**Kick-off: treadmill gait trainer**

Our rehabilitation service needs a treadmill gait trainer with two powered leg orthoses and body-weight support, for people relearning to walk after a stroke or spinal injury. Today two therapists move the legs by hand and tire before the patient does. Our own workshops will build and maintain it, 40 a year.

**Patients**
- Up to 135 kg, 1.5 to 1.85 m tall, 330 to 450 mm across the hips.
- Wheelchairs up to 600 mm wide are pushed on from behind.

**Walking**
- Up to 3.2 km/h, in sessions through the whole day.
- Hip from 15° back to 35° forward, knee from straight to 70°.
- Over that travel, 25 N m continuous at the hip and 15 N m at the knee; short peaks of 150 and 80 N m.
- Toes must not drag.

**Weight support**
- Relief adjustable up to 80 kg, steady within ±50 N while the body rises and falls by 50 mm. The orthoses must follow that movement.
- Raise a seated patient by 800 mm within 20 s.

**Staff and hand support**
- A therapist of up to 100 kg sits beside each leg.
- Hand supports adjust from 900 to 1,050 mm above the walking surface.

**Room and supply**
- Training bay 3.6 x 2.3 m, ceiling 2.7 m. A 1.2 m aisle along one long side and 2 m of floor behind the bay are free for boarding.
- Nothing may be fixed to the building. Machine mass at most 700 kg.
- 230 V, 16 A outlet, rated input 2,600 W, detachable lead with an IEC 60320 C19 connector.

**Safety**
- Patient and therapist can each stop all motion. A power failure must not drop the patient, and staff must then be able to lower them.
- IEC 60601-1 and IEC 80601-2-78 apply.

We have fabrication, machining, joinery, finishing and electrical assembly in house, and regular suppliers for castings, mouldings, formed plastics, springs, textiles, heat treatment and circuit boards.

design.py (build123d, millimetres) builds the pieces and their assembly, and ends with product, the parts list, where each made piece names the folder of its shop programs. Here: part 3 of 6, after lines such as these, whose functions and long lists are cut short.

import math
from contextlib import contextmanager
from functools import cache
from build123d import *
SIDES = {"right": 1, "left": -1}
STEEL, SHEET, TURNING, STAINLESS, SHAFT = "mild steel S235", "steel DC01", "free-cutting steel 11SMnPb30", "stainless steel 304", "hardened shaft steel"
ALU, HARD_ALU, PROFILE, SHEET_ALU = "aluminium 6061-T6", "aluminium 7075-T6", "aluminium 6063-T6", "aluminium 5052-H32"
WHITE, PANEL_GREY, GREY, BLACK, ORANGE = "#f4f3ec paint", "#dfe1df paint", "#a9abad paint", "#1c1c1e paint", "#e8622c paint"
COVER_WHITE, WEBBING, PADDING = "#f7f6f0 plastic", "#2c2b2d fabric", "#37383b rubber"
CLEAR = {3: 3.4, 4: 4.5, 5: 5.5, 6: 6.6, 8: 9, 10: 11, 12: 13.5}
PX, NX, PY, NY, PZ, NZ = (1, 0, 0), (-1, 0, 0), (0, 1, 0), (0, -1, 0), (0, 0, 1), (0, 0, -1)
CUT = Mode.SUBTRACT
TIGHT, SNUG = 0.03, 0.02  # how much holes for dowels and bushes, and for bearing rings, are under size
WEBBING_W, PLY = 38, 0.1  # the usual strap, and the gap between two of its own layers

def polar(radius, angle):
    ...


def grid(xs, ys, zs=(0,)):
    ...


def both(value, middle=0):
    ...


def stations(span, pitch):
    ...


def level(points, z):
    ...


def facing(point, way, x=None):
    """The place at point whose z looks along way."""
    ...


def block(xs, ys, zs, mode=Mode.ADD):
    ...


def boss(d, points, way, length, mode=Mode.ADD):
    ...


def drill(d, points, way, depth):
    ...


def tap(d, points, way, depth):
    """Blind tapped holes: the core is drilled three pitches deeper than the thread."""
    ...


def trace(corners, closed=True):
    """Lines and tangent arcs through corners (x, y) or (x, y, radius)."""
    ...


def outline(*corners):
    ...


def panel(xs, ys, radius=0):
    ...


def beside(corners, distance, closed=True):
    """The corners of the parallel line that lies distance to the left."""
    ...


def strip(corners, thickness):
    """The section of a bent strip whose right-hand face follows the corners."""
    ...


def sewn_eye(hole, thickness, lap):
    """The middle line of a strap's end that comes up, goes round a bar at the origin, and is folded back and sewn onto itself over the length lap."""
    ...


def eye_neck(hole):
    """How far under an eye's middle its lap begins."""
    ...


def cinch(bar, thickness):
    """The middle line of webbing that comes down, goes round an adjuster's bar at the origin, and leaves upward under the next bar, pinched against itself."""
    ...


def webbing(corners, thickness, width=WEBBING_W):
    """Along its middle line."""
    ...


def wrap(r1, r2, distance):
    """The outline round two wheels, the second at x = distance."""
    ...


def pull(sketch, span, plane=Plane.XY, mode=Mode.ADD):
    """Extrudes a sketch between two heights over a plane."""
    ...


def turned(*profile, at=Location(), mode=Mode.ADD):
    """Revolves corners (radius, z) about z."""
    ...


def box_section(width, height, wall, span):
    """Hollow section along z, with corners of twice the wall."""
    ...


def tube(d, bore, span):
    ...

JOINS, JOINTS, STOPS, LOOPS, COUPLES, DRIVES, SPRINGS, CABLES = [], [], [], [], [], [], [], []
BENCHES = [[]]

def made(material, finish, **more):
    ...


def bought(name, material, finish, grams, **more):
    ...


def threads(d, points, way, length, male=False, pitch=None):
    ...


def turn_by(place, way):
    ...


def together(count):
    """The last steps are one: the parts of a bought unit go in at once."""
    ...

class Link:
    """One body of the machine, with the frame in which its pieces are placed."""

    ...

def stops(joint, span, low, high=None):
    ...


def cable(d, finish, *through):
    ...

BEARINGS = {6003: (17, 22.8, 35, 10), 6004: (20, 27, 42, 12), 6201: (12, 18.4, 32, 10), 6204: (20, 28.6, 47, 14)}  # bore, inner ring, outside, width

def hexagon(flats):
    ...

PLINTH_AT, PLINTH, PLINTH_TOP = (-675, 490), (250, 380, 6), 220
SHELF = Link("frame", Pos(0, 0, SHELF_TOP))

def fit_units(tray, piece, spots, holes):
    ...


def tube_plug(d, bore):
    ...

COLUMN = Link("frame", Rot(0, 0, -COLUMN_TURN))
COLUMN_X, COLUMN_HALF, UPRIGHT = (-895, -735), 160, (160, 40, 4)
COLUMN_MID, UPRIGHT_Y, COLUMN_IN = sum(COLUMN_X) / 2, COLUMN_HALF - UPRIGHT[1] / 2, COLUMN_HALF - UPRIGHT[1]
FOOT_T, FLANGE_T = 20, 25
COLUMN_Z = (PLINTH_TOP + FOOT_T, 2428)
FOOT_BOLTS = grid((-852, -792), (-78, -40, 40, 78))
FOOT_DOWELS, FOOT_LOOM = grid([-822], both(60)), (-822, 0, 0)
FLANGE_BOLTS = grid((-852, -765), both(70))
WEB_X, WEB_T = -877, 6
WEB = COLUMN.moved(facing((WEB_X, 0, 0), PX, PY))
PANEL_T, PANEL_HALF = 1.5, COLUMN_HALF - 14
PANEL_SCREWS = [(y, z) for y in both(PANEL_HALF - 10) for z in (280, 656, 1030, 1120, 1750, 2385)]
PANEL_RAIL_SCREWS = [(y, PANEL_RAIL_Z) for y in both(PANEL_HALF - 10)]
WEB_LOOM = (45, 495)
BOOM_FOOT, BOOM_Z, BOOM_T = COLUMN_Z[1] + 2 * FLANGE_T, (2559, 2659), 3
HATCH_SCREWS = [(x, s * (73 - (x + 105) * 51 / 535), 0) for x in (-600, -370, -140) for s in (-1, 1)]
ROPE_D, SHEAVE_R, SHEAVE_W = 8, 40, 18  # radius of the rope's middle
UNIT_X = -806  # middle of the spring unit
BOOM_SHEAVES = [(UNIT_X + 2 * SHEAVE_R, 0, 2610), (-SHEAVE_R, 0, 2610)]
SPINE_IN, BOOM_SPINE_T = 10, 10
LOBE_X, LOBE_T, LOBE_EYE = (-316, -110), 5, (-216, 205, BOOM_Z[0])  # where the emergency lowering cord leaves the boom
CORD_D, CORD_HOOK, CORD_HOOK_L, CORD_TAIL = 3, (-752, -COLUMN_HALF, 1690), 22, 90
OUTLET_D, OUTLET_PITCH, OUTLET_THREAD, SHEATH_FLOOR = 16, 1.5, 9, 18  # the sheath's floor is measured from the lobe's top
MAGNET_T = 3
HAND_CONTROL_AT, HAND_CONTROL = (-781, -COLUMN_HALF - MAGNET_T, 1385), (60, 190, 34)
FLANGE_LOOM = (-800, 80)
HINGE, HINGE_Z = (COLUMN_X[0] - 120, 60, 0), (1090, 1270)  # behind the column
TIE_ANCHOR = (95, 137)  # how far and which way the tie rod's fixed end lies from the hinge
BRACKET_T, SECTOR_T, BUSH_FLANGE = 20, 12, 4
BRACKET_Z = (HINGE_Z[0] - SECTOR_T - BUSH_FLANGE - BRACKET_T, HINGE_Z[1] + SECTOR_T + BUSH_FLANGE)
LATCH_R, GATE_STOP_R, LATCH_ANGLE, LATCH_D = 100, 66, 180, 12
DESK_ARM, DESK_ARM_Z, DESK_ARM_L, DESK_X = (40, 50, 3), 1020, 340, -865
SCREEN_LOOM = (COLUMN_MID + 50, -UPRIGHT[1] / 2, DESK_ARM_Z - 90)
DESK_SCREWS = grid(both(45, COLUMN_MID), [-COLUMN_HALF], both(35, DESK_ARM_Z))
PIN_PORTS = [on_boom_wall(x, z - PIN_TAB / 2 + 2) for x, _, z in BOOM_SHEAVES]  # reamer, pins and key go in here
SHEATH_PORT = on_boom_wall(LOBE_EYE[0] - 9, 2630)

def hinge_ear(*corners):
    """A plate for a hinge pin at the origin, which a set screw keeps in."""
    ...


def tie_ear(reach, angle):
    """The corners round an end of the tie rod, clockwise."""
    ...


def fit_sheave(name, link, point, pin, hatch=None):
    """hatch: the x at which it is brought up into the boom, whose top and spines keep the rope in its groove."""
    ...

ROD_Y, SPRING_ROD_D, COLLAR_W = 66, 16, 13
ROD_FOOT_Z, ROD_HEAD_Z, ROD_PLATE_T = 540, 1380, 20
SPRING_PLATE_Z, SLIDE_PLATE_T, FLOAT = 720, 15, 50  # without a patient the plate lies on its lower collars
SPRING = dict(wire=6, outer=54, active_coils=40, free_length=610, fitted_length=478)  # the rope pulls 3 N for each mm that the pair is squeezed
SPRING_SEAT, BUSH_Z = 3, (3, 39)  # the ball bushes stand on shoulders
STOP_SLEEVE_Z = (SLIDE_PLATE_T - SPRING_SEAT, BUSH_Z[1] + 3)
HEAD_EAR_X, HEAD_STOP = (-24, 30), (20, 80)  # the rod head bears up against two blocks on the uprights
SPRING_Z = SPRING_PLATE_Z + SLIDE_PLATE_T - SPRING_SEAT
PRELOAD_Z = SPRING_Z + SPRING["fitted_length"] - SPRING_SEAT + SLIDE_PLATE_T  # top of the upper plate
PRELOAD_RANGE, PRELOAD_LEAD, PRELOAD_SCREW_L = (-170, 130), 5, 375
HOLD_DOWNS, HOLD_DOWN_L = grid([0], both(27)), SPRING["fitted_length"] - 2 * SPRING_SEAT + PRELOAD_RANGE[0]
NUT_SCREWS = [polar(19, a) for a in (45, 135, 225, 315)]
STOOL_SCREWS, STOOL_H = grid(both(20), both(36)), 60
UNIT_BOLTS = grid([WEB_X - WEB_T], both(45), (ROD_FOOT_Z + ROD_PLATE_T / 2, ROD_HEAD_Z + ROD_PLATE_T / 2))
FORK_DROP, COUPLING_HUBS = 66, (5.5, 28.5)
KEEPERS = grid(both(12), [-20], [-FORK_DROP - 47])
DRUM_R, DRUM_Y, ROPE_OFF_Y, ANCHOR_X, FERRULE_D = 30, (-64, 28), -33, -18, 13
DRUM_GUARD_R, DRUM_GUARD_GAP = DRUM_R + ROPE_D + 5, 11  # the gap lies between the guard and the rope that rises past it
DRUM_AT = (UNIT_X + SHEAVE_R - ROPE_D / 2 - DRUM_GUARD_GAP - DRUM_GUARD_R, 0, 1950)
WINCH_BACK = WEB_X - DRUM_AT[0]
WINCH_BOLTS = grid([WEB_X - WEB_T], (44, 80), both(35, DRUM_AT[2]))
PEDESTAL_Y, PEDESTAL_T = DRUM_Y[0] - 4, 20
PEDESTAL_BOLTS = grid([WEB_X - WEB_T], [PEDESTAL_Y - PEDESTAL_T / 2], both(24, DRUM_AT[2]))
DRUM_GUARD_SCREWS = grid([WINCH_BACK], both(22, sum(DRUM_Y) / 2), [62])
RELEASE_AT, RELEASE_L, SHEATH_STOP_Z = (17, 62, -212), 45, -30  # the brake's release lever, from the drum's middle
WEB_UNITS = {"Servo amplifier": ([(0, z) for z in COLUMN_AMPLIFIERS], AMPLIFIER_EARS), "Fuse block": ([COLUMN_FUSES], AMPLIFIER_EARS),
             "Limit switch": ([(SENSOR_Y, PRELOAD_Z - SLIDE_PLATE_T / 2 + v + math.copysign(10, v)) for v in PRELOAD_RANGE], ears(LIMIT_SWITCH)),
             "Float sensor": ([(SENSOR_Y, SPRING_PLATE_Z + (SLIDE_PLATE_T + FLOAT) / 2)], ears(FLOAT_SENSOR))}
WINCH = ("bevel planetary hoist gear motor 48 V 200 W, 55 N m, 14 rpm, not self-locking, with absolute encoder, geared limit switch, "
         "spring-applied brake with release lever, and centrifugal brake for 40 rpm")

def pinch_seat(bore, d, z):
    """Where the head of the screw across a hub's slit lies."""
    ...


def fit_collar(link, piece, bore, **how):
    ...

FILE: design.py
@bought(WINCH, "aluminium", "#55606b paint", 5200, threads=threads(8, grid([WINCH_BACK], (44, 80), both(35)), PX, 16))
def make_winch_motor():
    x, y, z = RELEASE_AT
    with BuildPart() as part:
        pull(outline((WINCH_BACK, -50), (50, -50, 14), (50, 50, 40), (WINCH_BACK, 50)), (-30, -94), Plane.XZ)
        turned((0, -50), (31, -50), (31, -190), (27, -190), (27, -235, 4), (0, -235), at=Pos(-18, y, 0))
        block((-40, 10), both(22, y), (50, 84))  # limit switch
        for s in (-1, 1):
            block((0, x + 6), (y + s * 3.1, y + s * 8), both(8, z))
        boss(4, [(x, y - 8, z)], PY, 16)
        block((40, x + RELEASE_L + 7), both(8, y), (SHEATH_STOP_Z - 6, SHEATH_STOP_Z))
        drill(CORD_D + 0.5, [(x + RELEASE_L, y, SHEATH_STOP_Z)], NZ, 6)
        drill(20.1, [(0, 30, 0)], PY, 55)
        drill(71, [(0, 51.9, 0)], PY, 20.2)
        drill(8, grid([WINCH_BACK], (44, 80), both(35)), PX, 16)
    return part.part


@bought(WINCH, "steel", "zinc steel", 24)
def make_release_lever():
    with BuildPart() as part:  # lifts the brake only while it is pulled
        pull(panel((-5, RELEASE_L + 6), both(5), 4), both(3), Plane.XZ)
        drill(4.1, [(0, -3, 0)], PY, 6)
        drill(CORD_D, [(RELEASE_L, 0, 5)], NZ, 8)
    return part.part


@bought(WINCH, "steel", "bright steel", 950)
def make_winch_shaft():
    with BuildPart() as part:
        boss(20, [(0, 0, PEDESTAL_Y)], PZ, 84.9 - PEDESTAL_Y)
        boss(19.96, [(0, 0, PEDESTAL_Y)], NZ, BEARINGS[6004][3])  # f7: the outer bearing slides on, with retaining compound
        block((0, 12.5), both(3), (DRUM_Y[0] + 10, DRUM_Y[1] - 6))  # key 6 x 6
        boss(70, [(0, 0, 52)], PZ, 20)  # bevel wheel
    return part.part


@made(STEEL, "zinc steel")
def make_drum():
    low, high = DRUM_Y
    with BuildPart() as part:
        turned((10, low - 4), (13.5, low - 4), (13.5, low), (44, low), (44, low + 4), (DRUM_R, low + 4), (DRUM_R, high - 4), (44, high - 4), (44, high), (10, high))
        block((0, 12.8), both(3), (low - 4, high), CUT)
        drill(ROPE_D + 0.5, [(ANCHOR_X, -40, high - 12)], PY, 80)
        # the ferrule on the rope's end lies in this drilled seat; nearly three turns always stay on
        turned((0, -0.3 * FERRULE_D), (FERRULE_D / 2, 0), (FERRULE_D / 2, 40), (0, 40), at=facing((ANCHOR_X, 0, high - 12), PY), mode=CUT)
    return part.part


@made(STAINLESS, "stainless steel")
def make_drum_guard():
    r, foot = DRUM_GUARD_R, WINCH_BACK + 2
    with BuildPart() as part:  # stands 3 off the turns, so that a slack rope cannot cross them
        pull(strip([(-20, -r), (r, -r, r), (r, r, r), (foot, r, 3), (foot, 72)], 2), (-DRUM_Y[0] - 6, 6 - DRUM_Y[1]), Plane.XZ)
        drill(CLEAR[4], DRUM_GUARD_SCREWS, PX, 2)
    return part.part


@made(ALU, "aluminium")
def make_drum_pedestal():
    with BuildPart() as part:
        pull(outline((WINCH_BACK, -36), (32, -36, 30), (32, 36, 30), (WINCH_BACK, 36)), (-PEDESTAL_T, 0))
        drill(BEARINGS[6004][2] - SNUG, [(0, 0, 0)], NZ, BEARINGS[6004][3])
        Hole(18)
        tap(8, grid([WINCH_BACK], both(24), [-PEDESTAL_T / 2]), PX, 18)
    return part.part


UNIT = COLUMN.moved(Pos(UNIT_X, 0, 0))
FLOATING = UNIT.moved(Pos(0, 0, SPRING_PLATE_Z), "spring plate")


def fit_lowering_cord(lever):
    """Without power, a pull on the red knob lifts the winch's brake, and the patient sinks at 0.14 m/s on the centrifugal brake."""
    (x, y, z), eye = Vector(DRUM_AT) + Vector(RELEASE_AT[0] + RELEASE_L, RELEASE_AT[1], SHEATH_STOP_Z), COLUMN.moved(Pos(*LOBE_EYE))
    ring, port = COLUMN.moved(Pos(*CORD_HOOK) * Pos(0, -CORD_HOOK_L, 0)), COLUMN.moved(SHEATH_PORT)
    up, top, floor = (FLANGE_LOOM[0] + 6, FLANGE_LOOM[1]), SHEATH_PORT.position.Z, (0, 0, LOBE_T + SHEATH_FLOOR)
    COLUMN.put("Cord hook", facing(CORD_HOOK, NY, PX))
    ring.put("Lowering knob", (0, 0, -CORD_TAIL), way=NY)
    cable(CORD_D, ROPE, lever.via((RELEASE_L, 0, -3), PZ), COLUMN.via((x, y, z), PZ))
    lead(6, BLACK_LEAD, *COLUMN.at((x, y, z), (x, y, z + 110), (*up, COLUMN_Z[1] - 50), (*up, top), (-420, 45, top)), *port.at((0, 0, -78)), *eye.at((0, 0, top - LOBE_EYE[2]), floor), bend=6)
    lead(CORD_D, ROPE, *eye.at(floor, (0, 0, -16)), *ring.at((0, 0, 0), (0, 0, -CORD_TAIL - 20)), bend=3)


def build_weight_support():
    preload, spindle = UNIT.moved(Pos(0, 0, PRELOAD_Z), "preload plate"), UNIT.moved(Pos(0, 0, ROD_HEAD_Z), "preload screw")
    on_rods, upside_down, head_top = grid([0], both(ROD_Y)), Rot(180, 0, 0), ROD_HEAD_Z + ROD_PLATE_T
    for piece, (spots, holes) in WEB_UNITS.items():
        fit_units(WEB, piece, spots, holes)
    with UNIT.group("spring unit", PX, 160):
        UNIT.put("Rod foot", Pos(0, 0, ROD_FOOT_Z + ROD_PLATE_T) * upside_down)
        rods = UNIT.put("Spring rod", *on_rods)
        UNIT.screws("Set", 6, 10, grid([SPRING_ROD_D / 2 + 10], both(ROD_Y), [ROD_FOOT_Z + ROD_PLATE_T - 7]), PX, 30)
        under = [fit_collar(UNIT.moved(Pos(x, y, SPRING_PLATE_Z - COLLAR_W)), "Stop collar", SPRING_ROD_D, travel=740, clamp=rod) for (x, y, _), rod in zip(on_rods, rods)]
        with UNIT.group("spring plate", PZ, 820):
            plate = FLOATING.put("Spring plate")
            bushes = FLOATING.put("Ball bush", *level(on_rods, BUSH_Z[0]), press=plate)
            sleeves = [FLOATING.put("Stop sleeve", spot, glue=bush) for spot, bush in zip(level(on_rods, STOP_SLEEVE_Z[0]), bushes)]
            pillars = FLOATING.put("Hold down", *level(HOLD_DOWNS, SLIDE_PLATE_T))
            FLOATING.screws("Cap", 6, 25, HOLD_DOWNS, NZ)
            fork = FLOATING.put("Sheave fork", way=NZ)
            FLOATING.screws("Cap", 8, 30, grid(both(11), [0], [SLIDE_PLATE_T]))
            fit_sheave("moving sheave", FLOATING, (0, 0, -FORK_DROP), "Sheave pin")
            for spot in KEEPERS:
                FLOATING.dowel(6, 40, spot, PY, fork)
        over = [fit_collar(UNIT.moved(Pos(x, y, SPRING_PLATE_Z + STOP_SLEEVE_Z[1] + FLOAT)), "Stop collar", SPRING_ROD_D, travel=640, clamp=rod) for (x, y, _), rod in zip(on_rods, rods)]
        for (x, y, _), ring in zip(on_rods, over):
            UNIT.put("Spring guide", (x, y, SPRING_PLATE_Z + STOP_SLEEVE_Z[1] + FLOAT + COLLAR_W), travel=620, rests=ring)
        springs = FLOATING.put("Unloading spring", *level(on_rods, SPRING_Z - SPRING_PLATE_Z), travel=680)
        with UNIT.group("preload plate", PZ, 410):
            upper = preload.put("Preload plate", upside_down)
            preload.put("Ball bush", *level(on_rods, -BUSH_Z[1]), way=NZ, press=upper)
            nut, screw = preload.put("Preload nut", travel=200), spindle.put("Preload screw")
            together(2)
            preload.screws("Cap", 5, 20, level(NUT_SCREWS, 10))
        slack = [fit_collar(UNIT.moved(Pos(x, y, PRELOAD_Z + PRELOAD_RANGE[1])), "Stop collar", SPRING_ROD_D, travel=100, clamp=rod) for (x, y, _), rod in zip(on_rods, rods)]
        spindle.put("Preload bearing inner", press=screw)
        ring = spindle.moved(body="frame").put("Preload bearing outer")
        together(2)
        UNIT.put("Rod head", (0, 0, ROD_HEAD_Z), press=ring)
        spindle.standard("Thin nut M12x1", "ISO4035 M12x1", (0, 0, 10))
        coupling = spindle.put("Coupling", (0, 0, 36), clamp=screw)
        UNIT.put("Motor pillar", *level(STOOL_SCREWS, head_top))
        motor = [UNIT.put("Preload motor", (0, 0, head_top + STOOL_H)), spindle.put("Preload motor shaft", (0, 0, ROD_PLATE_T + STOOL_H), clamp=coupling)]
        together(2)
        spindle.screws("Cap", 3, 8, [pinch_seat(10, 3, 36 + z) for z in COUPLING_HUBS], PY, 80)
        UNIT.screws("Cap", 5, 16, level(STOOL_SCREWS, head_top + STOOL_H + 6))
    COLUMN.screws("Cap", 8, 20, UNIT_BOLTS, NX)
    FLOATING.joint("float", "slide", UNIT, PZ, (0, FLOAT), at=on_rods[0], holds_by="load")
    stops("float", (0, FLOAT), (plate, under[0]), (sleeves[0], over[0]))
    preload.joint("unloading", "slide", UNIT, PZ, PRELOAD_RANGE, at=on_rods[0])
    stops("unloading", PRELOAD_RANGE, (upper, pillars[0]), (upper, slack[0]))
    spindle.joint("preload screw", "hinge", UNIT, PZ)
    COUPLES.append({"follows": "preload screw", "drive": "unloading", "ratio": -360 / PRELOAD_LEAD, "between": [screw, nut], "unit": True})
    DRIVES.append({"joint": "unloading", "by": motor, "rated": 3900, "peak": 6000, "speed": 10, "brake": True})
    SPRINGS.extend({"copy": spring, "from": [FLOATING.body, UNIT.point(x, y, SPRING_Z)], "to": [preload.body, UNIT.point(x, y, SPRING_Z + SPRING["fitted_length"])]} for spring, (x, y, _) in zip(springs, on_rods))

    winch = COLUMN.moved(facing(DRUM_AT, PY, PX))
    drum, lever = winch.moved(body="drum"), COLUMN.moved(Pos(*DRUM_AT) * Pos(*RELEASE_AT), "release lever")
    with COLUMN.group("winch", PX, 160):
        motor = [COLUMN.put("Winch motor", DRUM_AT), drum.put("Winch shaft")]
        release = lever.put("Release lever")
        together(3)
        barrel = drum.put("Drum", way=NZ, travel=112)
        with winch.group("drum bearing", NZ, 60):
            pedestal = winch.put("Drum pedestal", (0, 0, PEDESTAL_Y))
            JOINS.append([drum.bearing(6004, facing((0, 0, PEDESTAL_Y), NZ), winch, way=PZ, glue=motor[1])[1], pedestal, "press"])
    COLUMN.screws("Cap", 8, 20, WINCH_BOLTS + PEDESTAL_BOLTS, NX)
    COLUMN.put("Drum guard", DRUM_AT, way=PX, travel=160)
    COLUMN.moved(Pos(*DRUM_AT) * Pos(2, 0, 0)).screws("Cap", 4, 8, DRUM_GUARD_SCREWS, PX, 160)
    drum.joint("winch", "hinge", COLUMN, NZ, [math.degrees(v / (DRUM_R + ROPE_D / 2)) for v in ROPE_RANGE])
    COUPLES.append({"follows": "rope", "drive": "winch", "ratio": math.radians(DRUM_R + ROPE_D / 2), "drum": barrel})
    DRIVES.append({"joint": "winch", "by": motor, "rated": 55, "peak": 90, "speed": 84, "brake": True})
    lever.joint("brake release", "hinge", COLUMN, NY, (0, 12), holds_by=[motor[0], release])
    fit_lowering_cord(lever)


# ---------------------------------------------------------------- therapist's desk

DESK_Y = -COLUMN_HALF - 8 - DESK_ARM_L
DESK_Z, DESK_TILT, DESK_W, DESK_T = (860, 1062), 20, 370, 4
SCREEN_SEAT = Pos(DESK_X, DESK_Y, DESK_Z[1]) * Rot(DESK_TILT, 0, 0) * Pos(0, -150, 0)
VESA = grid(both(50), both(50))  # VESA 100


@made(STEEL, WHITE)
def make_desk_flange():
    with BuildPart() as part:
        pull(panel(both(60, COLUMN_MID), both(50, DESK_ARM_Z), 8), (COLUMN_HALF, COLUMN_HALF + 8), Plane.XZ)
        drill(CLEAR[6], DESK_SCREWS, NY, 8)
    return part.part


@made(STEEL, WHITE)
def make_desk_arm():
    with BuildPart() as part:
        box_section(*DESK_ARM, (0, DESK_ARM_L))
    return part.part


@made(STEEL, WHITE)
def make_keyboard_shelf():
    with BuildPart() as part:
        pull(strip([(DESK_Y - 300, DESK_Z[0] + 45), (DESK_Y - 300, DESK_Z[0], 9), (DESK_Y - DESK_T, DESK_Z[0])], DESK_T), both(DESK_W / 2, DESK_X), Plane.YZ)
    return part.part


@made(STEEL, WHITE)
def make_desk():
    reach, drop = polar(240, DESK_TILT)
    with BuildPart() as part:
        pull(strip([(DESK_Y, DESK_Z[0]), (DESK_Y, DESK_Z[1], 9), (DESK_Y - reach, DESK_Z[1] - drop)], DESK_T), both(DESK_W / 2, DESK_X), Plane.YZ)
        drill(CLEAR[4], [(SCREEN_SEAT * Pos(*p)).position for p in level(VESA, 1)], turn_by(SCREEN_SEAT, NZ), DESK_T + 2)
    return part.part


@bought("medical panel computer with 15 inch touch screen, 24 V 45 W, VESA 100", "PC-ABS V0", "#e9ebee plastic", 4200, threads=threads(4, VESA, PZ, 9))
def make_screen():
    with BuildPart() as part:
        pull(panel(both(190), both(145), 14), (0, 42))
        fillet(part.edges().group_by(Axis.Z)[-1], 5)
        block(both(165), both(120), (40, 42), CUT)
        drill(4, VESA, PZ, 9)
    return part.part


THERAPIST_CONTROL = "hand control 24 V: emergency stop with two break contacts, reset key, hoist keys"


@bought(THERAPIST_CONTROL, "PC-ABS V0", "#e9ebee plastic", 260)
def make_hand_control():
    width, length, height = HAND_CONTROL
    with BuildPart() as part:
        pull(panel(both(width / 2), both(length / 2), 14), (0, height))
        fillet(part.edges().group_by(Axis.Z)[-1], 6)
        boss(18, grid([0], (-60, -30, 10)), PZ, height + 2)
        drill(16, [(0, 60, height)], NZ, 12)
    return part.part


@bought(THERAPIST_CONTROL, "PA6", "#d8232a plastic", 10)
def make_hand_control_button():
    with BuildPart() as part:
        turned((0, -12), (8, -12), (8, 6), (15, 8), (15, 16, 4), (0, 16), at=Pos(0, 60, HAND_CONTROL[2]))
    return part.part


@bought("self-adhesive neodymium disc magnet 40 x 3", "neodymium magnet", "nickel", 28)
def make_control_magnet():
    with BuildPart() as part:
        boss(40, [(0, 0, 0)], NZ, MAGNET_T)
    return part.part

def build_column():
    with COLUMN.group("column", PZ, 40):
        web = COLUMN.put("Column web")
        uprights = [COLUMN.put(piece, (0, s * UPRIGHT_Y, 0), way=(0, s, 0), weld=web) for piece, s in (("Front upright", -1), ("Rear upright", 1))]
        foot = COLUMN.put("Column foot", (0, 0, PLINTH_TOP), way=NZ, weld=uprights)
        COLUMN.put("Column flange", (0, 0, COLUMN_Z[1]), weld=uprights)
        for y, upright_tube in zip(both(COLUMN_IN - HEAD_STOP[0] / 2), uprights):
            COLUMN.put("Head stop", (UNIT_X, y, ROD_HEAD_Z + ROD_PLATE_T), way=PX, travel=120, weld=upright_tube)
        for piece, z in zip(("Latch bracket", "Hinge bracket"), BRACKET_Z):
            COLUMN.put(piece, (*HINGE[:2], z), way=NX, weld=uprights[1])
    for x, y, _ in FOOT_DOWELS:
        COLUMN.dowel(10, 35, (x, y, PLINTH_TOP - 15), PZ, foot)
    COLUMN.screws("Cap", 12, 40, level(FOOT_BOLTS, COLUMN_Z[0]), then=(250, 0, 0))
    with COLUMN.group("boom", PZ, 40):
        seat = COLUMN.put("Boom flange", (0, 0, COLUMN_Z[1] + FLANGE_T))
        spines = COLUMN.put("Boom spine", (0, -SPINE_IN, 0), (0, SPINE_IN + BOOM_SPINE_T, 0), weld=seat)
        top = COLUMN.put("Boom top", weld=[seat, *spines])
        wall = COLUMN.put("Boom wall", travel=200, weld=[seat, top])
        with COLUMN.group("boom sole", NZ, 60):
            sole = COLUMN.put("Boom sole", weld=wall)
            COLUMN.put("Hatch frame", (0, 0, BOOM_Z[0] + BOOM_T), weld=sole)
        BENCHES[-1][-1].update({"from": COLUMN.way(PX)})
        BENCHES[-1].append(BENCHES[-1].pop(-3))  # the wall goes over top and sole
        COLUMN.put("Boom lobe", (0, 0, BOOM_Z[0]), way=PY, weld=wall)
        COLUMN.put("Sheath stop", Pos(*LOBE_EYE) * Pos(0, 0, LOBE_T), travel=110)
        COLUMN.put("Cord outlet", LOBE_EYE, way=NZ)
        fit_sheave("knee sheave", COLUMN, BOOM_SHEAVES[0], "Sheave pin", hatch=-520)
        fit_sheave("nose sheave", COLUMN, BOOM_SHEAVES[1], "Load pin", hatch=-400)
        for port in PIN_PORTS:
            COLUMN.put("Arm plug", port, press=wall)
        COLUMN.put("Boom grommet", SHEATH_PORT)
        COLUMN.put("Rope outlet", (0, 0, BOOM_Z[0]), way=NZ, glue=sole)
        COLUMN.put("Boom panel", (0, 0, BOOM_Z[0] + BOOM_T), way=NZ)
        COLUMN.screws("Button", 4, 6, level(HATCH_SCREWS, BOOM_Z[0] + BOOM_T - PANEL_T), NZ)
    COLUMN.screws("Cap", 10, 45, level(FLANGE_BOLTS, COLUMN_Z[1]), NZ, then=(250, 0, 0))
    COLUMN.put("Web grommet", facing((WEB_X, *WEB_LOOM), PX), travel=160)
    for y, way in ((-COLUMN_HALF, NY), (-COLUMN_IN, PY)):
        COLUMN.put("Upright grommet", facing((SCREEN_LOOM[0], y, SCREEN_LOOM[2]), way), then=(100, 0, 0))
    COLUMN.rivet_nuts(5, [CORD_HOOK], NY, uprights[0])
    build_weight_support()
    for piece in ("Front panel", "Panel rail", "Lower panel"):
        COLUMN.put(piece, (COLUMN_X[1], 0, 0), way=PX)
    COLUMN.put("Rear panel", (COLUMN_X[0] - PANEL_T, 0, 0), way=NY)
    COLUMN.put("Panel grommet", facing((COLUMN_X[0] - PANEL_T, *WEB_LOOM), NX))
    for x, s in zip(COLUMN_X, (-1, 1)):
        COLUMN.screws("Button", 4, 6, [(x + s * PANEL_T, y, z) for y, z in PANEL_SCREWS + PANEL_RAIL_SCREWS * (s > 0)], (s, 0, 0))
    COLUMN.rivet_nuts(6, DESK_SCREWS, NY, uprights[0])
    with COLUMN.group("desk", NY, 40):
        arm = COLUMN.put("Desk arm", facing((COLUMN_MID, DESK_Y, DESK_ARM_Z), PY, PX))
        COLUMN.put("Desk flange", way=PY, weld=arm)
        desk = COLUMN.put("Desk", way=NY, weld=arm)
        COLUMN.put("Keyboard shelf", way=NZ, weld=desk)
    COLUMN.screws("Cap", 6, 25, [(x, y - 8, z) for x, y, z in DESK_SCREWS], NY)
    COLUMN.put("Screen", SCREEN_SEAT)
    COLUMN.moved(SCREEN_SEAT).screws("Button", 4, 10, level(VESA, -DESK_T), NZ, then=(-300, 0, 0))
    control = COLUMN.moved(facing(HAND_CONTROL_AT, NY, PX))
    with control.group("hand control", PZ, 60):
        case = control.put("Hand control")
        control.put("Hand control button")
        together(2)
        control.put("Control magnet", way=NZ, glue=case, magnet=uprights[0])


# ---------------------------------------------------------------- spreader and harness

SPREADER_Z, SPREADER_L, SPREADER_D, SPREADER_TUBE, SPREADER_WALL = 1938, 482, 64, 50, 3
ROPE, ROPE_RANGE = "#efdcd8 fabric", (-560, 700)
HOISTED = round(math.degrees(-290 / (DRUM_R + ROPE_D / 2)))
HANGER_X, HANGER_W, HANGER_EYE_Z, WEB_STRAP_T = 178, 48, 1796, 3
SPREADER_END, HANGER_GAP = SPREADER_L / 2 - 5, both(HANGER_W / 2 + 0.5, HANGER_X)
COLLAR_SCREW_X = (HANGER_GAP[1] + SPREADER_END) / 2
THIMBLE_R, THIMBLE_HALF = 16, 19.5  # radius of the middle of the rope's eye
ROPE_PIN_GROOVE = (-SPREADER_TUBE / 2 - 1.4, -SPREADER_TUBE / 2 - 0.3)  # for a snap ring SW 12
ROPE_SLOT = Plane.YZ.offset(15) * panel(both(10), both(30), 10)
SPREADER_COVER_T, COVER_SLITS = 1, (118, 132)  # the hangers leave the cover between these angles from its top
HOOK_L, HOOK_W, HOOK_WIRE, HOOK_EYE = 92, 38, 8, 16
EYE_W, EYE_TAPER, LAP = 20, 45, 75  # a strap narrows into its hook; every loaded end is lapped one and a half times the widest strap, and box stitched
RING_H, RING_WIRE, RING_EYE, RING_Z = 32, 6, 6.2, 1278
RISER_TAIL, CHEST_TAIL_OFF, BELT_END = 130, 18, 40  # the chest belts' tails pass over tabs and leg buckle
BUCKLE, BUCKLE_BAR, BUCKLE_BAR_D = (56, 46, 11), (19.8, 4.2), 4  # the bar that a belt is drawn round, along the buckle and up from its back
VEST_T, VEST_FOAM_T, VEST_LINING_T, VEST_ROLL, VEST_GAP = 2, 12, 1, 4, 54  # the padding stands out beyond the shell's edges
VEST_HEMS = [(1078, 1290), (1048, 1278), (1048, 1278), (1064, 1306)]  # lower and upper edge at each corner, from the front round to the back
VEST = [(95, -115, 50), (180, -55, 50), (180, 55, 50), (95, 115, 50), (-95, 115, 50), (-180, 55, 50), (-180, -55, 50), (-95, -115, 50)]
VEST_Y = VEST[3][1]
CHEST_BELT_Z, CHEST_BELT_T, BUCKLE_X = (1108, 1193, 1254), 2, -46
FACET_WAY = (Vector(VEST[3][:2]) - Vector(VEST[2][:2])).cross(Vector(PZ)).normalized()
FACET_ALONG = FACET_WAY.cross(Vector(PZ))
FACET = (Vector(VEST[2][:2]) + Vector(VEST[3][:2])) / 2 - FACET_ALONG * 10 + FACET_WAY * CHEST_BELT_T
HOOK_TOP = Vector(HANGER_X, (SPREADER_TUBE + HOOK_EYE) / 2 + WEB_STRAP_T, HANGER_EYE_Z)
RISER_TOP = HOOK_TOP - Vector(0, 0, HOOK_L)
TAB_END = 1099
TAB_FOOT, TAB_EYE = FACET + Vector(0, 0, TAB_END), Vector(-WEB_STRAP_T - RING_EYE / 2, RING_Z - TAB_END)
TAB_WAY = (RISER_TOP - TAB_FOOT) - FACET_WAY * (RISER_TOP - TAB_FOOT).dot(FACET_WAY)  # the tab leans in line with its riser
RISER = Vector((TAB_FOOT - RISER_TOP).dot(FACET_WAY), TAB_WAY.length) - TAB_EYE  # from the ring's lower bar to the hook, in the tab's frame
RISER_X, RING_BAR_Y = cinch(RING_EYE, WEB_STRAP_T)[0][0] - (HOOK_EYE + WEB_STRAP_T) / 2, RING_H - RING_EYE - WEB_STRAP_T
RISER_L = math.sqrt(RISER.length ** 2 - RISER_X ** 2) - RING_BAR_Y
LEG_BUCKLE_Z, CROTCH_Z, GROIN_SHIFT, GROIN_REACH = 1093, 832, 27, 148
GROIN_PAD_T, GROIN_PAD_REACH = 15, 100
GROIN_PAD = [(14, -24, 14), (150, 2, 60), (400, 2), (400, 84), (150, 84, 60), (14, 100, 40)]  # down the strap from its bend, and across it


@made(STEEL, BLACK)
def make_spreader_tube():
    with BuildPart() as part:
        tube(SPREADER_TUBE, SPREADER_TUBE - 2 * SPREADER_WALL, both(SPREADER_END))
        extrude(ROPE_SLOT, amount=SPREADER_D, dir=PX, mode=CUT)
        drill(12.1, [(0, -30, 0)], PY, 60)
        drill(5, grid([0], [0], (*both(HANGER_X), *both(COLLAR_SCREW_X))), PX, 30)
    return part.part


@made("steel C45", "blackened steel")
def make_rope_pin():
    r, (low, high) = SPREADER_TUBE / 2, ROPE_PIN_GROOVE
    with BuildPart() as part:  # draws out for a new rope
        turned((0, -r - 4), (5, -r - 4), (6, -r - 3), (6, low), (5.75, low), (5.75, high), (6, high), (6, r), (8, r), (8, r + 4), (0, r + 4))
    return part.part


@bought("snap ring SW 12 for a shaft, 1 thick, without lugs", "spring steel", "blackened steel", 0.5, flexible=True)
def make_retaining_ring():
    with BuildPart() as part:
        tube(14.5, 11.5, (0, 1))
        block((0, 8), both(0.5), (0, 1), CUT)
    return part.part


@made(ALU, "aluminium")
def make_thimble():
    root, rim = THIMBLE_R - ROPE_D / 2, THIMBLE_R + 2
    with BuildPart() as part:  # lies in the rope's sewn eye
        turned((6.05, -THIMBLE_HALF), (9, -THIMBLE_HALF), (9, -7), (rim, -7), (rim, -4), (root, -4, 4), (root, 4, 4), (rim, 4), (rim, 7), (9, 7), (9, THIMBLE_HALF), (6.05, THIMBLE_HALF))
    return part.part


@made("acetal (POM)", "black plastic")
def make_spreader_collar():
    with BuildPart() as part:  # keeps a hanger on the bar
        tube(SPREADER_D, SPREADER_TUBE + 0.4, (HANGER_GAP[1], SPREADER_END))
        drill(CLEAR[5], [(0, 0, COLLAR_SCREW_X)], PX, SPREADER_D)
        drill(10, [(SPREADER_TUBE / 2 + 4, 0, COLLAR_SCREW_X)], PX, 10)
    return part.part


@bought("round tube plug 50 x 3", "LDPE", "black plastic", 13)
def make_spreader_plug():
    return tube_plug(SPREADER_TUBE, SPREADER_TUBE - 2 * SPREADER_WALL)


@made("foam", PADDING)
def make_spreader_sleeve():
    with BuildPart() as part:
        tube(SPREADER_D, SPREADER_TUBE, both(HANGER_GAP[0]))
        extrude(ROPE_SLOT, amount=SPREADER_D, dir=PX, mode=CUT)
        drill(21, [(0, -SPREADER_D, 0)], PY, 2 * SPREADER_D)  # to see and draw the rope's pin
    return part.part


@made("fabric", WEBBING)
def make_spreader_cover():
    r = SPREADER_D / 2
    with BuildPart() as part:  # wraps pad, hangers and collars, and closes underneath by hook and loop
        for over, mode in ((SPREADER_COVER_T, Mode.ADD), (0, CUT)):
            pull(Rot(0, 0, 180) * wrap(r + over, 1 + over, r), both(SPREADER_END), mode=mode)
        block((-SPREADER_D, 0), both(0.6), both(SPREADER_END), CUT)
        extrude(ROPE_SLOT, amount=SPREADER_D, dir=PX, mode=CUT)
        for side, end, _ in grid((-1, 1), (-1, 1)):
            pull(outline((0, 0), *[polar(SPREADER_D, side * a) for a in COVER_SLITS]), [end * z for z in HANGER_GAP], mode=CUT)
    return part.part


def narrow_into_hook(width, eye, other_end):
    """A strap's edges run in toward its eye."""
    way = math.copysign(1, other_end - eye)
    neck = eye + way * eye_neck(HOOK_EYE)
    side = [(eye - way * HOOK_EYE, EYE_W / 2), (neck, EYE_W / 2), (neck + way * EYE_TAPER, width / 2), (other_end, width / 2)]
    pull(outline(*side, *[(y, -z) for y, z in side[::-1]]), both(SPREADER_D), Plane.YZ, Mode.INTERSECT)


@made("fabric", WEBBING)
def make_hanger():
    r, eye = (SPREADER_TUBE + WEB_STRAP_T) / 2, HANGER_EYE_Z - SPREADER_Z
    leg = [(r, r, r), *[(HOOK_TOP.Y - x, eye - y, *bend) for x, y, *bend in sewn_eye(HOOK_EYE, WEB_STRAP_T, LAP)]]
    with BuildPart() as part:
        webbing([*leg[::-1], *[(-x, *rest) for x, *rest in leg]], WEB_STRAP_T, HANGER_W)
        narrow_into_hook(HANGER_W, eye, SPREADER_D)
        drill(CLEAR[5], [(0, 0, 0)], PY, SPREADER_D)
    return part.part


def wire_link(width, span, wire, corner):
    """A closed link with a flat for the webbing at each end."""
    path = panel(both(width / 2), span, corner).outer_wire()
    sweep(Face(Wire.make_circle(wire / 2, Plane(origin=path @ 0, z_dir=path % 0))), path)


@bought("webbing carabiner 8 x 100, EN 362, 20 kN", "stainless steel 316", "chrome", 95)
def make_snap_hook():
    with BuildPart() as part:
        wire_link(HOOK_W, (-HOOK_L, 0), HOOK_WIRE, 8)
    return part.part


@made("fabric", WEBBING)
def make_riser():
    turn, eye = cinch(RING_EYE, WEB_STRAP_T), [(RISER_X + x, RISER_L + y, *bend) for x, y, *bend in sewn_eye(HOOK_EYE, WEB_STRAP_T, LAP)]
    with BuildPart() as part:  # a pull on its tail shortens it, and the patient's weight locks it
        webbing([*eye[::-1], *turn, (turn[-1][0], RISER_TAIL)], WEB_STRAP_T)
        narrow_into_hook(WEBBING_W, RISER_L, -RING_H)
    return part.part


@bought("harness adjuster ring for 38 mm webbing, with knurled sliding bar, 18 kN", "stainless steel 316", "chrome", 42)
def make_vest_ring():
    width = WEBBING_W + 2 + RING_WIRE
    with BuildPart() as part:
        wire_link(width, (0, RING_H), RING_WIRE, 4)
        boss(RING_WIRE - 0.2, [(-width / 2, RING_BAR_Y, 0)], PX, width)
    return part.part


@made("fabric", WEBBING)
def make_ring_tab():
    eye = sewn_eye(RING_EYE, WEB_STRAP_T, LAP)
    with BuildPart() as part:  # runs over all three belts to a leg strap; its end is folded back round the ring and sewn down
        webbing([(eye[0][0], -TAB_EYE.Y), *eye], WEB_STRAP_T)
    return part.part


def vest_layer(outside, thickness, proud=0):
    """Its hems are cut square to each flat of the girth."""
    line = [(VEST_GAP - proud, -VEST_Y), *VEST, (proud - VEST_GAP, -VEST_Y)]
    hems = [(low - proud, high + proud) for low, high in (VEST_HEMS[0], *VEST_HEMS, *VEST_HEMS[::-1], VEST_HEMS[0])]
    flats = [edge for edge in trace(line, False).order_edges() if edge.geom_type == GeomType.LINE]
    with BuildPart() as pattern:
        for i, flat in enumerate(flats):
            start, end = Vector(line[i][:2]), Vector(line[i + 1][:2])
            length, middle, edges = (end - start).length, (flat.center() - start).length, []
            for here, there in zip(hems[i], hems[i + 1]):
                sweep_between = [(middle - 20, here, 26), (middle + 20, there, 26)] * (here != there)
                edges.append([(0, here, (24 + proud) * (i == 0)), *sweep_between, (length, there, (24 + proud) * (flat is flats[-1]))])
            pull(outline(*edges[0], *edges[1][::-1]), (-30, 1), Plane(start, end - start, (end - start).cross(Vector(PZ))))
    with BuildPart() as part:
        pull(strip(beside(line, outside, False), thickness), (1000, 1400))
        add(pattern.part, mode=Mode.INTERSECT)
    return part.part


@made("fabric", "#1d1d20 fabric")
def make_vest():
    return vest_layer(0, VEST_T)


@made("foam", "#232326 fabric")
def make_vest_padding():
    return vest_layer(VEST_T, VEST_FOAM_T, VEST_ROLL)


@made("fabric", "#2c2b2d fabric")
def make_vest_lining():
    return vest_layer(VEST_T + VEST_FOAM_T, VEST_LINING_T, VEST_ROLL)


def through_buckle(middle, back, s):
    """The middle line of a belt that comes from the side s to a buckle at x = middle, whose back lies at y = back and whose face looks to -y."""
    return [(middle + s * (BUCKLE_BAR[0] + along), back - BUCKLE_BAR[1] + inward, r) for inward, along, r in cinch(BUCKLE_BAR_D + 2 * PLY, CHEST_BELT_T)]


@made("fabric", "#3b3a3a fabric")
def make_chest_belt():
    left, right = (through_buckle(BUCKLE_X, -VEST_Y - CHEST_BELT_T, s) for s in (1, -1))
    girth, clear = (beside(VEST, -CHEST_BELT_T / 2 - off) for off in (0, CHEST_TAIL_OFF))
    front, side, (x, y, r) = left[-1][1], girth[1][0] + CHEST_BELT_T + PLY, clear[0]
    tail = [(x + (front - y) * FACET_WAY.Y / FACET_WAY.X, front, 20), clear[1], (clear[1][0], -15, r), (side + 2, 30)]
    with BuildPart() as part:  # its tail lets the girth out by 250, or draws the vest shut
        webbing([*tail[::-1], *left[::-1], *girth, *right, (right[-1][0] - BELT_END, front)], CHEST_BELT_T)
    return part.part


@bought("side release buckle for 38 mm webbing, adjusting at both ends", "acetal (POM)", "#47474a plastic", 22)
def make_belt_buckle():
    (length, width, height), (x, z), slot = BUCKLE, BUCKLE_BAR, WEBBING_W / 2 + 0.5
    with BuildPart() as part:
        pull(panel(both(length / 2), both(width / 2), 3), (0, height))
        block(both(13), both(width / 2 - 2), (2, height - 2), CUT)
        for s in (-1, 1):
            block((s * 15, s * length), both(slot), (0, height), CUT)
            drill(20, [(0, s * length / 2, 0)], PZ, height)
            boss(BUCKLE_BAR_D, grid([s * x, s * (x + BUCKLE_BAR_D + CHEST_BELT_T + PLY)], [-slot], [z]), PY, 2 * slot)
    return part.part


def leg_band(top, layers, pattern=None, reach=GROIN_REACH):
    """From a ring tab down and in to the crotch; x points into the vest. layers: its two faces, inward from the tab's outer one."""
    line = [(-WEB_STRAP_T, top), (-WEB_STRAP_T, LEG_BUCKLE_Z - 75, 60), (55, CROTCH_Z, 50), (reach, CROTCH_Z)]
    knee, fall = Vector(line[1][:2]), Vector(line[2][:2]) - Vector(line[1][:2])
    middle = [(-300, 0), (12, 0), (fall.length - 40, GROIN_SHIFT), (400, GROIN_SHIFT)]
    strap = [*[(u, z - WEBBING_W / 2) for u, z in middle], *[(u, z + WEBBING_W / 2) for u, z in middle[::-1]]]
    with BuildPart() as part:
        pull(strip(beside(line, layers[0], False), layers[1] - layers[0]), both(120))
        pull(outline(*pattern or strap), both(200), Plane(knee, fall, fall.cross(Vector(PZ))), Mode.INTERSECT)
    return part.part


@made("fabric", "#1d1d20 fabric")
def make_groin_strap_right():
    return leg_band(LEG_BUCKLE_Z - 6, (0, WEB_STRAP_T))


@made("fabric", "#1d1d20 fabric")
def make_groin_strap_left():
    return mirrored(make_groin_strap_right())


@made("fabric", "#1d1d20 fabric")
def make_seat_strap_left():
    return leg_band(TAB_END + 70, (-WEB_STRAP_T, 0))


@made("fabric", "#1d1d20 fabric")
def make_seat_strap_right():
    return mirrored(make_seat_strap_left())


@made("foam", PADDING)
def make_groin_pad_right():
    return leg_band(LEG_BUCKLE_Z - 55, (WEB_STRAP_T, WEB_STRAP_T + GROIN_PAD_T), GROIN_PAD, GROIN_PAD_REACH)


@made("foam", PADDING)
def make_groin_pad_left():
    return mirrored(make_groin_pad_right())


@made("fabric", "#3b3a3a fabric")
def make_strap_tail():
    with BuildPart() as part:
        pull(panel(both(19), (-195, -31), 2), (0, 2))
    return part.part


def build_harness():
    harness, threaded = Link("harness"), {"in_place": "threaded"}
    bar = harness.moved(facing((0, 0, SPREADER_Z), PX, PZ))
    with harness.group("harness", PZ, 60):
        steel = bar.put("Spreader tube")
        bar.put("Spreader sleeve", travel=500, glue=steel)
        pin = bar.moved(facing((0, 0, 0), PY, PZ))
        pin.put("Thimble", way=PX, travel=280)
        pin.put("Retaining ring", (0, 0, ROPE_PIN_GROOVE[1] - 1), way=NZ, snap=pin.put("Rope pin", travel=70))
        hangers = []
        for sx in (-1, 1):
            hangers.append(harness.put("Hanger", facing((sx * HANGER_X, 0, SPREADER_Z), PX, PY), step=threaded))
            end, crown = bar.moved(facing((0, 0, 0), (0, 0, sx), PX)), SPREADER_TUBE / 2 + WEB_STRAP_T
            end.put("Webbing washer", facing((crown, 0, HANGER_X), PX))
            end.put("Spreader collar")
            end.screws("Button", 5, 10, grid([crown + 1], [0], (HANGER_X, COLLAR_SCREW_X)), PX)
            end.put("Spreader plug", (0, 0, SPREADER_END), press=steel)
        bar.put("Spreader cover", step={"in_place": "wound"})
        vest = harness.put("Vest", way=NZ)
        harness.put("Vest lining", way=NZ, travel=280, glue=harness.put("Vest padding", way=NZ, travel=280, glue=vest))
        buckles = harness.put("Belt buckle", *[facing((BUCKLE_X, -VEST_Y - CHEST_BELT_T, z), NY, PX) for z in CHEST_BELT_Z])
        belts = [harness.put("Chest belt", (0, 0, z), step=threaded, sew=vest, linked=buckle) for z, buckle in zip(CHEST_BELT_Z, buckles)]
        for side, sx, hanger in zip(SIDES, (-1, 1), hangers):
            tabs, facets = [], []
            for sy in (-1, 1):
                foot, out, lean, top = (Vector(sx * v.X, sy * v.Y, v.Z) for v in (TAB_FOOT, FACET_WAY, TAB_WAY, HOOK_TOP))
                facets.append(harness.moved(facing((foot.X, foot.Y, 0), Vector(PZ).cross(out), -out)))
                tab = harness.moved(facing(foot, lean.cross(out), -out) * Pos(TAB_EYE))
                riser = tab.moved(Rot(0, 0, math.degrees(math.asin(RISER_X / RISER.length) - math.atan2(RISER.X, RISER.Y))) * Pos(0, RING_BAR_Y))
                ring = riser.put("Vest ring", facing((0, -RING_BAR_Y, 0), NX, PZ))
                hook = harness.put("Snap hook", Pos(top) * Rot(0, 0, -17 * sx * sy) * Rot(90, 0, 0), way=(sx, 0, 0), linked=hanger)
                tabs.append(tab.put("Ring tab", step=threaded, linked=ring, sew=belts))
                riser.put("Riser", step=threaded, linked=[ring, hook])
            front, rear = facets
            under = rear.put(f"Seat strap {side}", step=threaded, sew=tabs[1])
            groin = front.put(f"Groin strap {side}", step=threaded, sew=under)
            front.put(f"Groin pad {side}", step=threaded, glue=groin)
            face = front.moved(facing((-WEB_STRAP_T, LEG_BUCKLE_Z, 0), NX, PZ))
            face.put("Belt buckle", Rot(0, 0, 90), sew=[tabs[0], groin])
            face.put("Strap tail", sew=groin)
    harness.joint("rope", "cord", COLUMN, NZ, ROPE_RANGE, at=(0, 0, BOOM_SHEAVES[1][2]))
    top, throat = BOOM_SHEAVES[1][2], (0, 0, SPREADER_Z + 70)
    eye = [harness.via((x, 0, SPREADER_Z + z), (-z, 0, x)) for x, z in (polar(THIMBLE_R, a) for a in (167, 220, 270, 320, 373))]
    cable(ROPE_D, ROPE, COLUMN.via((0, 0, top), NZ), harness.via(throat, NZ), *eye[:3])
    cable(ROPE_D, ROPE, *eye[2:], harness.via(throat, eye[-1][2]))

    def round_wheel(link, centre, radius, angles):
        spin = math.copysign(1, angles.step)
        return [link.via(Vector(centre) + Vector(x, 0, z), (-spin * z, 0, spin * x)) for x, z in (polar(radius, a) for a in angles)]

    cable(ROPE_D, ROPE, *round_wheel(COLUMN, (DRUM_AT[0], ROPE_OFF_Y, DRUM_AT[2]), DRUM_R + ROPE_D / 2, range(90, 181, 45)), *round_wheel(FLOATING, (0, 0, -FORK_DROP), SHEAVE_R, range(180, 361, 45)),
          *round_wheel(COLUMN, BOOM_SHEAVES[0], SHEAVE_R, range(180, 89, -45)), *round_wheel(COLUMN, BOOM_SHEAVES[1], SHEAVE_R, range(90, -1, -45)))


# ---------------------------------------------------------------- gate and tower

TOWER_HALF, TOWER_Y, TOWER_Z, TOWER_T = 88, (975, 1200), (565, 1450), 3
SPINE_HALF, SPINE_T, SPINE_Y = 40, 5, (980, 1100)  # the channel in the tower that carries the links
LINK_L, LINK_GAP, LINK_W = 650, 320, 2 * (SPINE_HALF - SPINE_T) - 0.4
PIVOT_Y, PIVOT_Z = 1060, 1330  # of the upper link
LINK_DROOP = 13
LIFT_RANGE = (-2, 27)
LINK_SECTIONS = {"upper": (60, 60, 3), "lower": (50, 40, 3)}  # width, height, wall
PIN_D, STOP_RADIUS = 16, 56
GAS_LUG, GAS_FOOT = (150, -90), (PIVOT_Y, 615)  # along and under the lower link; in the tower: the lift is alike at every height
LOCK_R, LOCK_ANGLE, LOCK_SECTOR_T = 130, -107, 10  # the lift lock, from the upper link's front pin; it bears the patient's whole weight
LOCK_LIFTS = stations((0, LIFT_RANGE[1]), 9)
# Gate beam and tie rod make a four-bar: the orthoses go straight back between the posts, and only then turn aside.
GATE_ANGLE, HINGE_BUSH = 130, (20, 25)
GATE_BEAM, GATE_BEAM_Z, HINGE_TUBE = (60, 120, 5), 1175, (70, 70, 4)
HINGE_AT, TOWER_HINGE = (COLUMN.frame * Pos(*HINGE)).position, Vector(-165, 1130, 0)
TOWER_LEVER = (150, 140)  # how far and which way the tie rod's other end lies from the tower's hinge
TOWER_PLATE_Y = (-55, 25)  # from the tower's hinge
GATE_SPAN = (TOWER_HINGE - HINGE_AT).length
GATE_ARM = Link("gate arm", facing(HINGE_AT, PZ, TOWER_HINGE - HINGE_AT))
GATE_LOOMS = grid((170, GATE_SPAN - 130), [0], [GATE_BEAM_Z - GATE_BEAM[1] / 2])  # into the beam and out of it
TIE_ENDS = (COLUMN.frame * Pos(*HINGE) * Pos(*polar(*TIE_ANCHOR))).position, TOWER_HINGE + Vector(polar(*TOWER_LEVER))
TIE_SPAN, TIE_D, TIE_INSET = (TIE_ENDS[1] - TIE_ENDS[0]).length, 20, 32  # the bar ends short of each eye
ROD_END_D = 12  # bore in the ball (H7)
ROD_END_TH = 12  # thread
ROD_END_PITCH = 1.75  # thread pitch
ROD_END_B = 16  # ball width
ROD_END_C = 12  # eye width
ROD_END_HEAD = 32  # eye diameter
ROD_END_BALL = 22.23  # ball diameter
ROD_END_H = 54  # ball's centre to the end of the stud
ROD_END_TL = 33  # thread length
DOOR_SCREWS = grid(both(TOWER_HALF), [TOWER_Y[1] - 14], (610, 1010, 1400))
GRIP_Y, GRIP_Z = 1140, (1130, 1250)
TRAY_Y = SPINE_Y[1]
TRAY = Link("gate", facing((0, TRAY_Y, 0), PY, NX))
AMPLIFIER, CONTROLLER = (102, 78, 30), (140, 200, 60)
SHUNT, SHUNT_Z = (94, 41, 35), 670
TOWER_AMPLIFIERS, CONTROLLER_Z, CONTROLLER_EARS = (800, 890, 980, 1070), 1270, grid(both(55), both(108))
LOOM_D, TOWER_LOOM = 32, (-TOWER_HALF, 1150, 625)
LEG_LOOM_X, LEG_LOOM_Z = 62, (725, 790)
TOWER_CAPS, TOWER_FUSES = [GAS_FOOT, (PIVOT_Y, 1410)], (0, 605)
RAISED = {"winch": HOISTED, "lift": LOCK_LIFTS[-1], "lift lock": -LATCH_D}


def stop_place(angle, above):
    """Where a stop pin stands against the top or the underside of the upper link at that lift, as (y, z)."""
    spot = (Rot(0, 0, angle - LINK_DROOP) * Pos(STOP_RADIUS, above * (LINK_SECTIONS["upper"][1] + PIN_D - 0.04) / 2)).position
    return PIVOT_Y - spot.X, PIVOT_Z + spot.Y


TOWER_PINS = [(PIVOT_Y, PIVOT_Z), (PIVOT_Y, PIVOT_Z - LINK_GAP), stop_place(LIFT_RANGE[0], -1), stop_place(LIFT_RANGE[1], 1)]


@made(STEEL, WHITE)
def make_hinge_tube():
    with BuildPart() as part:
        box_section(*HINGE_TUBE, HINGE_Z)
    return part.part


@made(STEEL, WHITE)
def make_hinge_cap():
    with BuildPart() as part:
        pull(panel(both(HINGE_TUBE[0] / 2 + 3), both(HINGE_TUBE[1] / 2 + 3), 10), (0, SECTOR_T))
        drill(HINGE_BUSH[1] - TIGHT, [(0, 0, 0)], PZ, SECTOR_T)
    return part.part


@made(STEEL, WHITE)
def make_hinge_sector():
    rim, first, quarter = LATCH_R + 16, LATCH_ANGLE - GATE_ANGLE, GATE_ANGLE / 4
    fan = [(*polar(rim / polar(1, off)[0], a + off), r) for a, off, r in ((first, -10, 14), (first, quarter, rim), (LATCH_ANGLE, -quarter, rim), (LATCH_ANGLE, 10, 14))]
    with BuildPart() as part:
        pull(outline(*fan, *[(*polar(72, a), 40) for a in both(42, first + 2 * quarter + 180)]), (0, SECTOR_T))
        drill(HINGE_BUSH[1] - TIGHT, [(0, 0, 0)], PZ, SECTOR_T)
        drill(LATCH_D + 0.2, [(*polar(LATCH_R, a), 0) for a in (LATCH_ANGLE, LATCH_ANGLE - GATE_ANGLE)], PZ, SECTOR_T)
        with BuildSketch():
            SlotArc(Edge.make_circle(GATE_STOP_R, start_angle=LATCH_ANGLE - GATE_ANGLE, end_angle=LATCH_ANGLE), LATCH_D + 0.5)
        extrude(amount=SECTOR_T, mode=CUT)
    return part.part


@bought("sintered bronze flanged bush 20 x 25 x 16, flange 32 x 4", "sintered bronze", "bronze", 27)
def make_hinge_bush():
    bore, seat = HINGE_BUSH[0] / 2 + 0.03, HINGE_BUSH[1] / 2
    with BuildPart() as part:
        turned((bore, -SECTOR_T), (seat, -SECTOR_T), (seat, 0), (16, 0), (16, BUSH_FLANGE - 0.1), (bore, BUSH_FLANGE - 0.1))
    return part.part


@made("steel C45", "bright steel")
def make_hinge_pin():
    nose = HINGE_BUSH[0] / 2 - 0.02
    with BuildPart() as part:
        turned((0, -37), (nose - 1, -37), (nose, -36), (nose, -BRACKET_T), (12, -BRACKET_T), (12.52, -BRACKET_T + 0.5), (12.52, 0), (17, 0), (17, 4), (16, 5), (0, 5))
    return part.part


LATCH = "indexing bolt M20 x 1.5 with hardened 12 mm sprung pin, travel 12, and rest position"
LATCH_PARTS = "Latch body", "Latch pin"


@bought(LATCH, "steel", "blackened steel", 80, threads=threads(20, [(0, 0, 0)], NZ, 33, True, 1.5))
def make_latch_body():
    with BuildPart() as part:
        pull(hexagon(22), (0, 10))
        boss(20, [(0, 0, 0)], NZ, 33)
        Hole(LATCH_D / 2 + 0.03)
    return part.part


@bought(LATCH, "steel", "black plastic", 75)
def make_latch_pin():
    with BuildPart() as part:
        turned((0, -45), (5, -45), (6, -44), (6, 10), (10, 10), (10, 22), (16.5, 29, 2), (16.5, 42, 6), (0, 42))
    return part.part


@made(STEEL, WHITE)
def make_gate_beam():
    (width, height, wall), span = GATE_BEAM, (HINGE_TUBE[0] / 2, GATE_SPAN - HINGE_TUBE[0] / 2)
    with BuildPart() as part:
        pull(panel(both(width / 2), both(height / 2, GATE_BEAM_Z), 2 * wall), span, Plane.YZ)
        pull(panel(both(width / 2 - wall), both(height / 2 - wall, GATE_BEAM_Z), wall), span, Plane.YZ, CUT)
        drill(LOOM_D, GATE_LOOMS, PZ, wall)
    return part.part


@made(STEEL, WHITE)
def make_tower_plate():
    with BuildPart() as part:  # spreads the hinge's load over the tower's side and bulkhead
        pull(panel(TOWER_PLATE_Y, (BRACKET_Z[0] - 4, BRACKET_Z[1] + BRACKET_T + 4), 4), (-BRACKET_T, 0), Plane.YZ)
    return part.part


def tower_ear(*corners):
    root = -TOWER_HALF - BRACKET_T - TOWER_HINGE.X
    hinge_ear((root, TOWER_PLATE_Y[1]), (root, TOWER_PLATE_Y[0]), (14, -25, 15), *corners)


@made(STEEL, WHITE)
def make_tower_bracket():
    with BuildPart() as part:
        tower_ear((-25, -25, 20), (-25, 25, 20))
    return part.part


@made(STEEL, WHITE)
def make_tower_lever():
    with BuildPart() as part:
        tower_ear((-16, -25, 20), *tie_ear(*TOWER_LEVER), (4, 25, 30))
        drill(12, [(*polar(*TOWER_LEVER), 0)], PZ, BRACKET_T)
    return part.part


@made(STEEL, WHITE)
def make_tie_rod():
    with BuildPart() as part:  # its length sets the orthoses square to the belt
        boss(TIE_D, [(0, 0, TIE_INSET)], PZ, TIE_SPAN - 2 * TIE_INSET)
        for z, way in ((TIE_INSET, PZ), (TIE_SPAN - TIE_INSET, NZ)):
            tap(12, [(0, 0, z)], way, 30)
    return part.part


ROD_END = "rod end M12, male, right-hand, bore 12, 19 kN"


@bought(ROD_END, "zinc steel", "zinc steel", 59, threads=threads(ROD_END_TH, [(0, 0, -ROD_END_H)], PZ, ROD_END_TL, True))
def make_rod_end_body():
    with BuildPart() as body:
        with Locations(Location((0, 0, 0), (90, 0, 0))):
            Cylinder(ROD_END_HEAD / 2, ROD_END_C)
        fillet(body.edges().filter_by(GeomType.CIRCLE), ROD_END_C * 0.15)
        with BuildSketch(Plane.XZ):  # half of the neck and stud, turned about z
            with BuildLine():
                Polyline((0, -ROD_END_BALL / 4 - ROD_END_HEAD / 4), (ROD_END_TH * 0.58, -ROD_END_BALL / 4 - ROD_END_HEAD / 4), (ROD_END_TH * 0.56, -ROD_END_HEAD / 2 - ROD_END_PITCH), (ROD_END_TH / 2, ROD_END_TL - ROD_END_H), (ROD_END_TH / 2, ROD_END_PITCH - ROD_END_H), (ROD_END_TH / 2 - ROD_END_PITCH * 0.7, -ROD_END_H), (0, -ROD_END_H), close=True)
            make_face()
        revolve(axis=Axis.Z)
        with Locations(Location((0, ROD_END_C / 2, 0), (90, 0, 0)), Location((0, -ROD_END_C / 2, 0), (90, 0, 0))):
            Cylinder(ROD_END_BALL * 0.35 + ROD_END_HEAD * 0.15, ROD_END_C * 0.1, mode=Mode.SUBTRACT)  # the race lies a little below the eye's faces
        Sphere(ROD_END_BALL / 2 + 0.03, mode=Mode.SUBTRACT)
    return body.part


@bought(ROD_END, "bearing steel", "chrome", 26)
def make_rod_end_ball():
    with BuildPart() as ball:
        Sphere(ROD_END_BALL / 2)
        Box(ROD_END_BALL, ROD_END_B, ROD_END_BALL, mode=Mode.INTERSECT)
        with Locations(Location((0, 0, 0), (90, 0, 0))):
            Cylinder(ROD_END_D / 2, ROD_END_B, mode=Mode.SUBTRACT)
    return ball.part


def tower_half(side):
    """The two halves are welded down the middle of the front, and the seam is ground flush."""
    front, back = TOWER_Y
    pull(strip([(0, front), (side * TOWER_HALF, front, 10), (side * TOWER_HALF, back)][::side], TOWER_T), TOWER_Z)
    for low, high in ((PIVOT_Z - 85, TOWER_Z[1] + 10), (PIVOT_Z - LINK_GAP - 275, PIVOT_Z - LINK_GAP + 55)):
        pull(panel(both(37), (low, high), 5), (-front, -front - TOWER_T), Plane.XZ, CUT)
    drill(30, [(-TOWER_HALF, y, z) for y, z in TOWER_PINS], PX, 2 * TOWER_HALF)
    drill(CLEAR[5], DOOR_SCREWS[:3], PX, 2 * TOWER_HALF)
    drill(25, grid([side * LEG_LOOM_X], [front], LEG_LOOM_Z[1:]), PY, TOWER_T)


@made(STEEL, WHITE)
def make_tower_shell_right():
    with BuildPart() as part:
        tower_half(-1)
        drill(LOOM_D, [TOWER_LOOM], PX, TOWER_T)
    return part.part


@made(STEEL, WHITE)
def make_tower_shell_left():
    with BuildPart() as part:
        tower_half(1)
        drill(20, [(TOWER_HALF, *spot) for spot in TOWER_CAPS], NX, TOWER_T)
        drill(CLEAR[6], grid([TOWER_HALF], [GRIP_Y], GRIP_Z), NX, TOWER_T)
    return part.part


@made(STEEL, WHITE)
def make_tower_lid():
    half = TOWER_HALF - TOWER_T
    with BuildPart() as part:
        pull(outline((-half, TOWER_Y[1]), (-half, TOWER_Y[0] + TOWER_T, 7), (half, TOWER_Y[0] + TOWER_T, 7), (half, TOWER_Y[1])), (0, SPINE_T))
    return part.part


@made(STEEL, WHITE)
def make_tower_top():
    with BuildPart() as part:
        add(make_tower_lid())
        pull(panel(both(SPINE_HALF - SPINE_T), (TOWER_Y[0] - 10, PIVOT_Y), 5), (0, SPINE_T), mode=CUT)
    return part.part

def channel(back, tips, span):
    """Channel section upright, its back at y = back."""
    block(both(SPINE_HALF), (back, tips), span)
    block(both(SPINE_HALF - SPINE_T), (back + math.copysign(SPINE_T, tips - back), tips), span, CUT)


@made(STEEL, WHITE)
def make_tower_cheek():
    with BuildPart() as part:
        block((0, SPINE_T), (SPINE_Y[0] - 2, SPINE_Y[1] - SPINE_T), (TOWER_Z[0] + SPINE_T, TOWER_Z[1] - SPINE_T))
        drill(PIN_D, [(0, y, z) for y, z in TOWER_PINS], PX, SPINE_T)
        for low, high in ((590, 940), (1070, 1230)):
            pull(panel((1000, 1075), (low, high), 20), (0, SPINE_T), Plane.YZ, CUT)
    return part.part
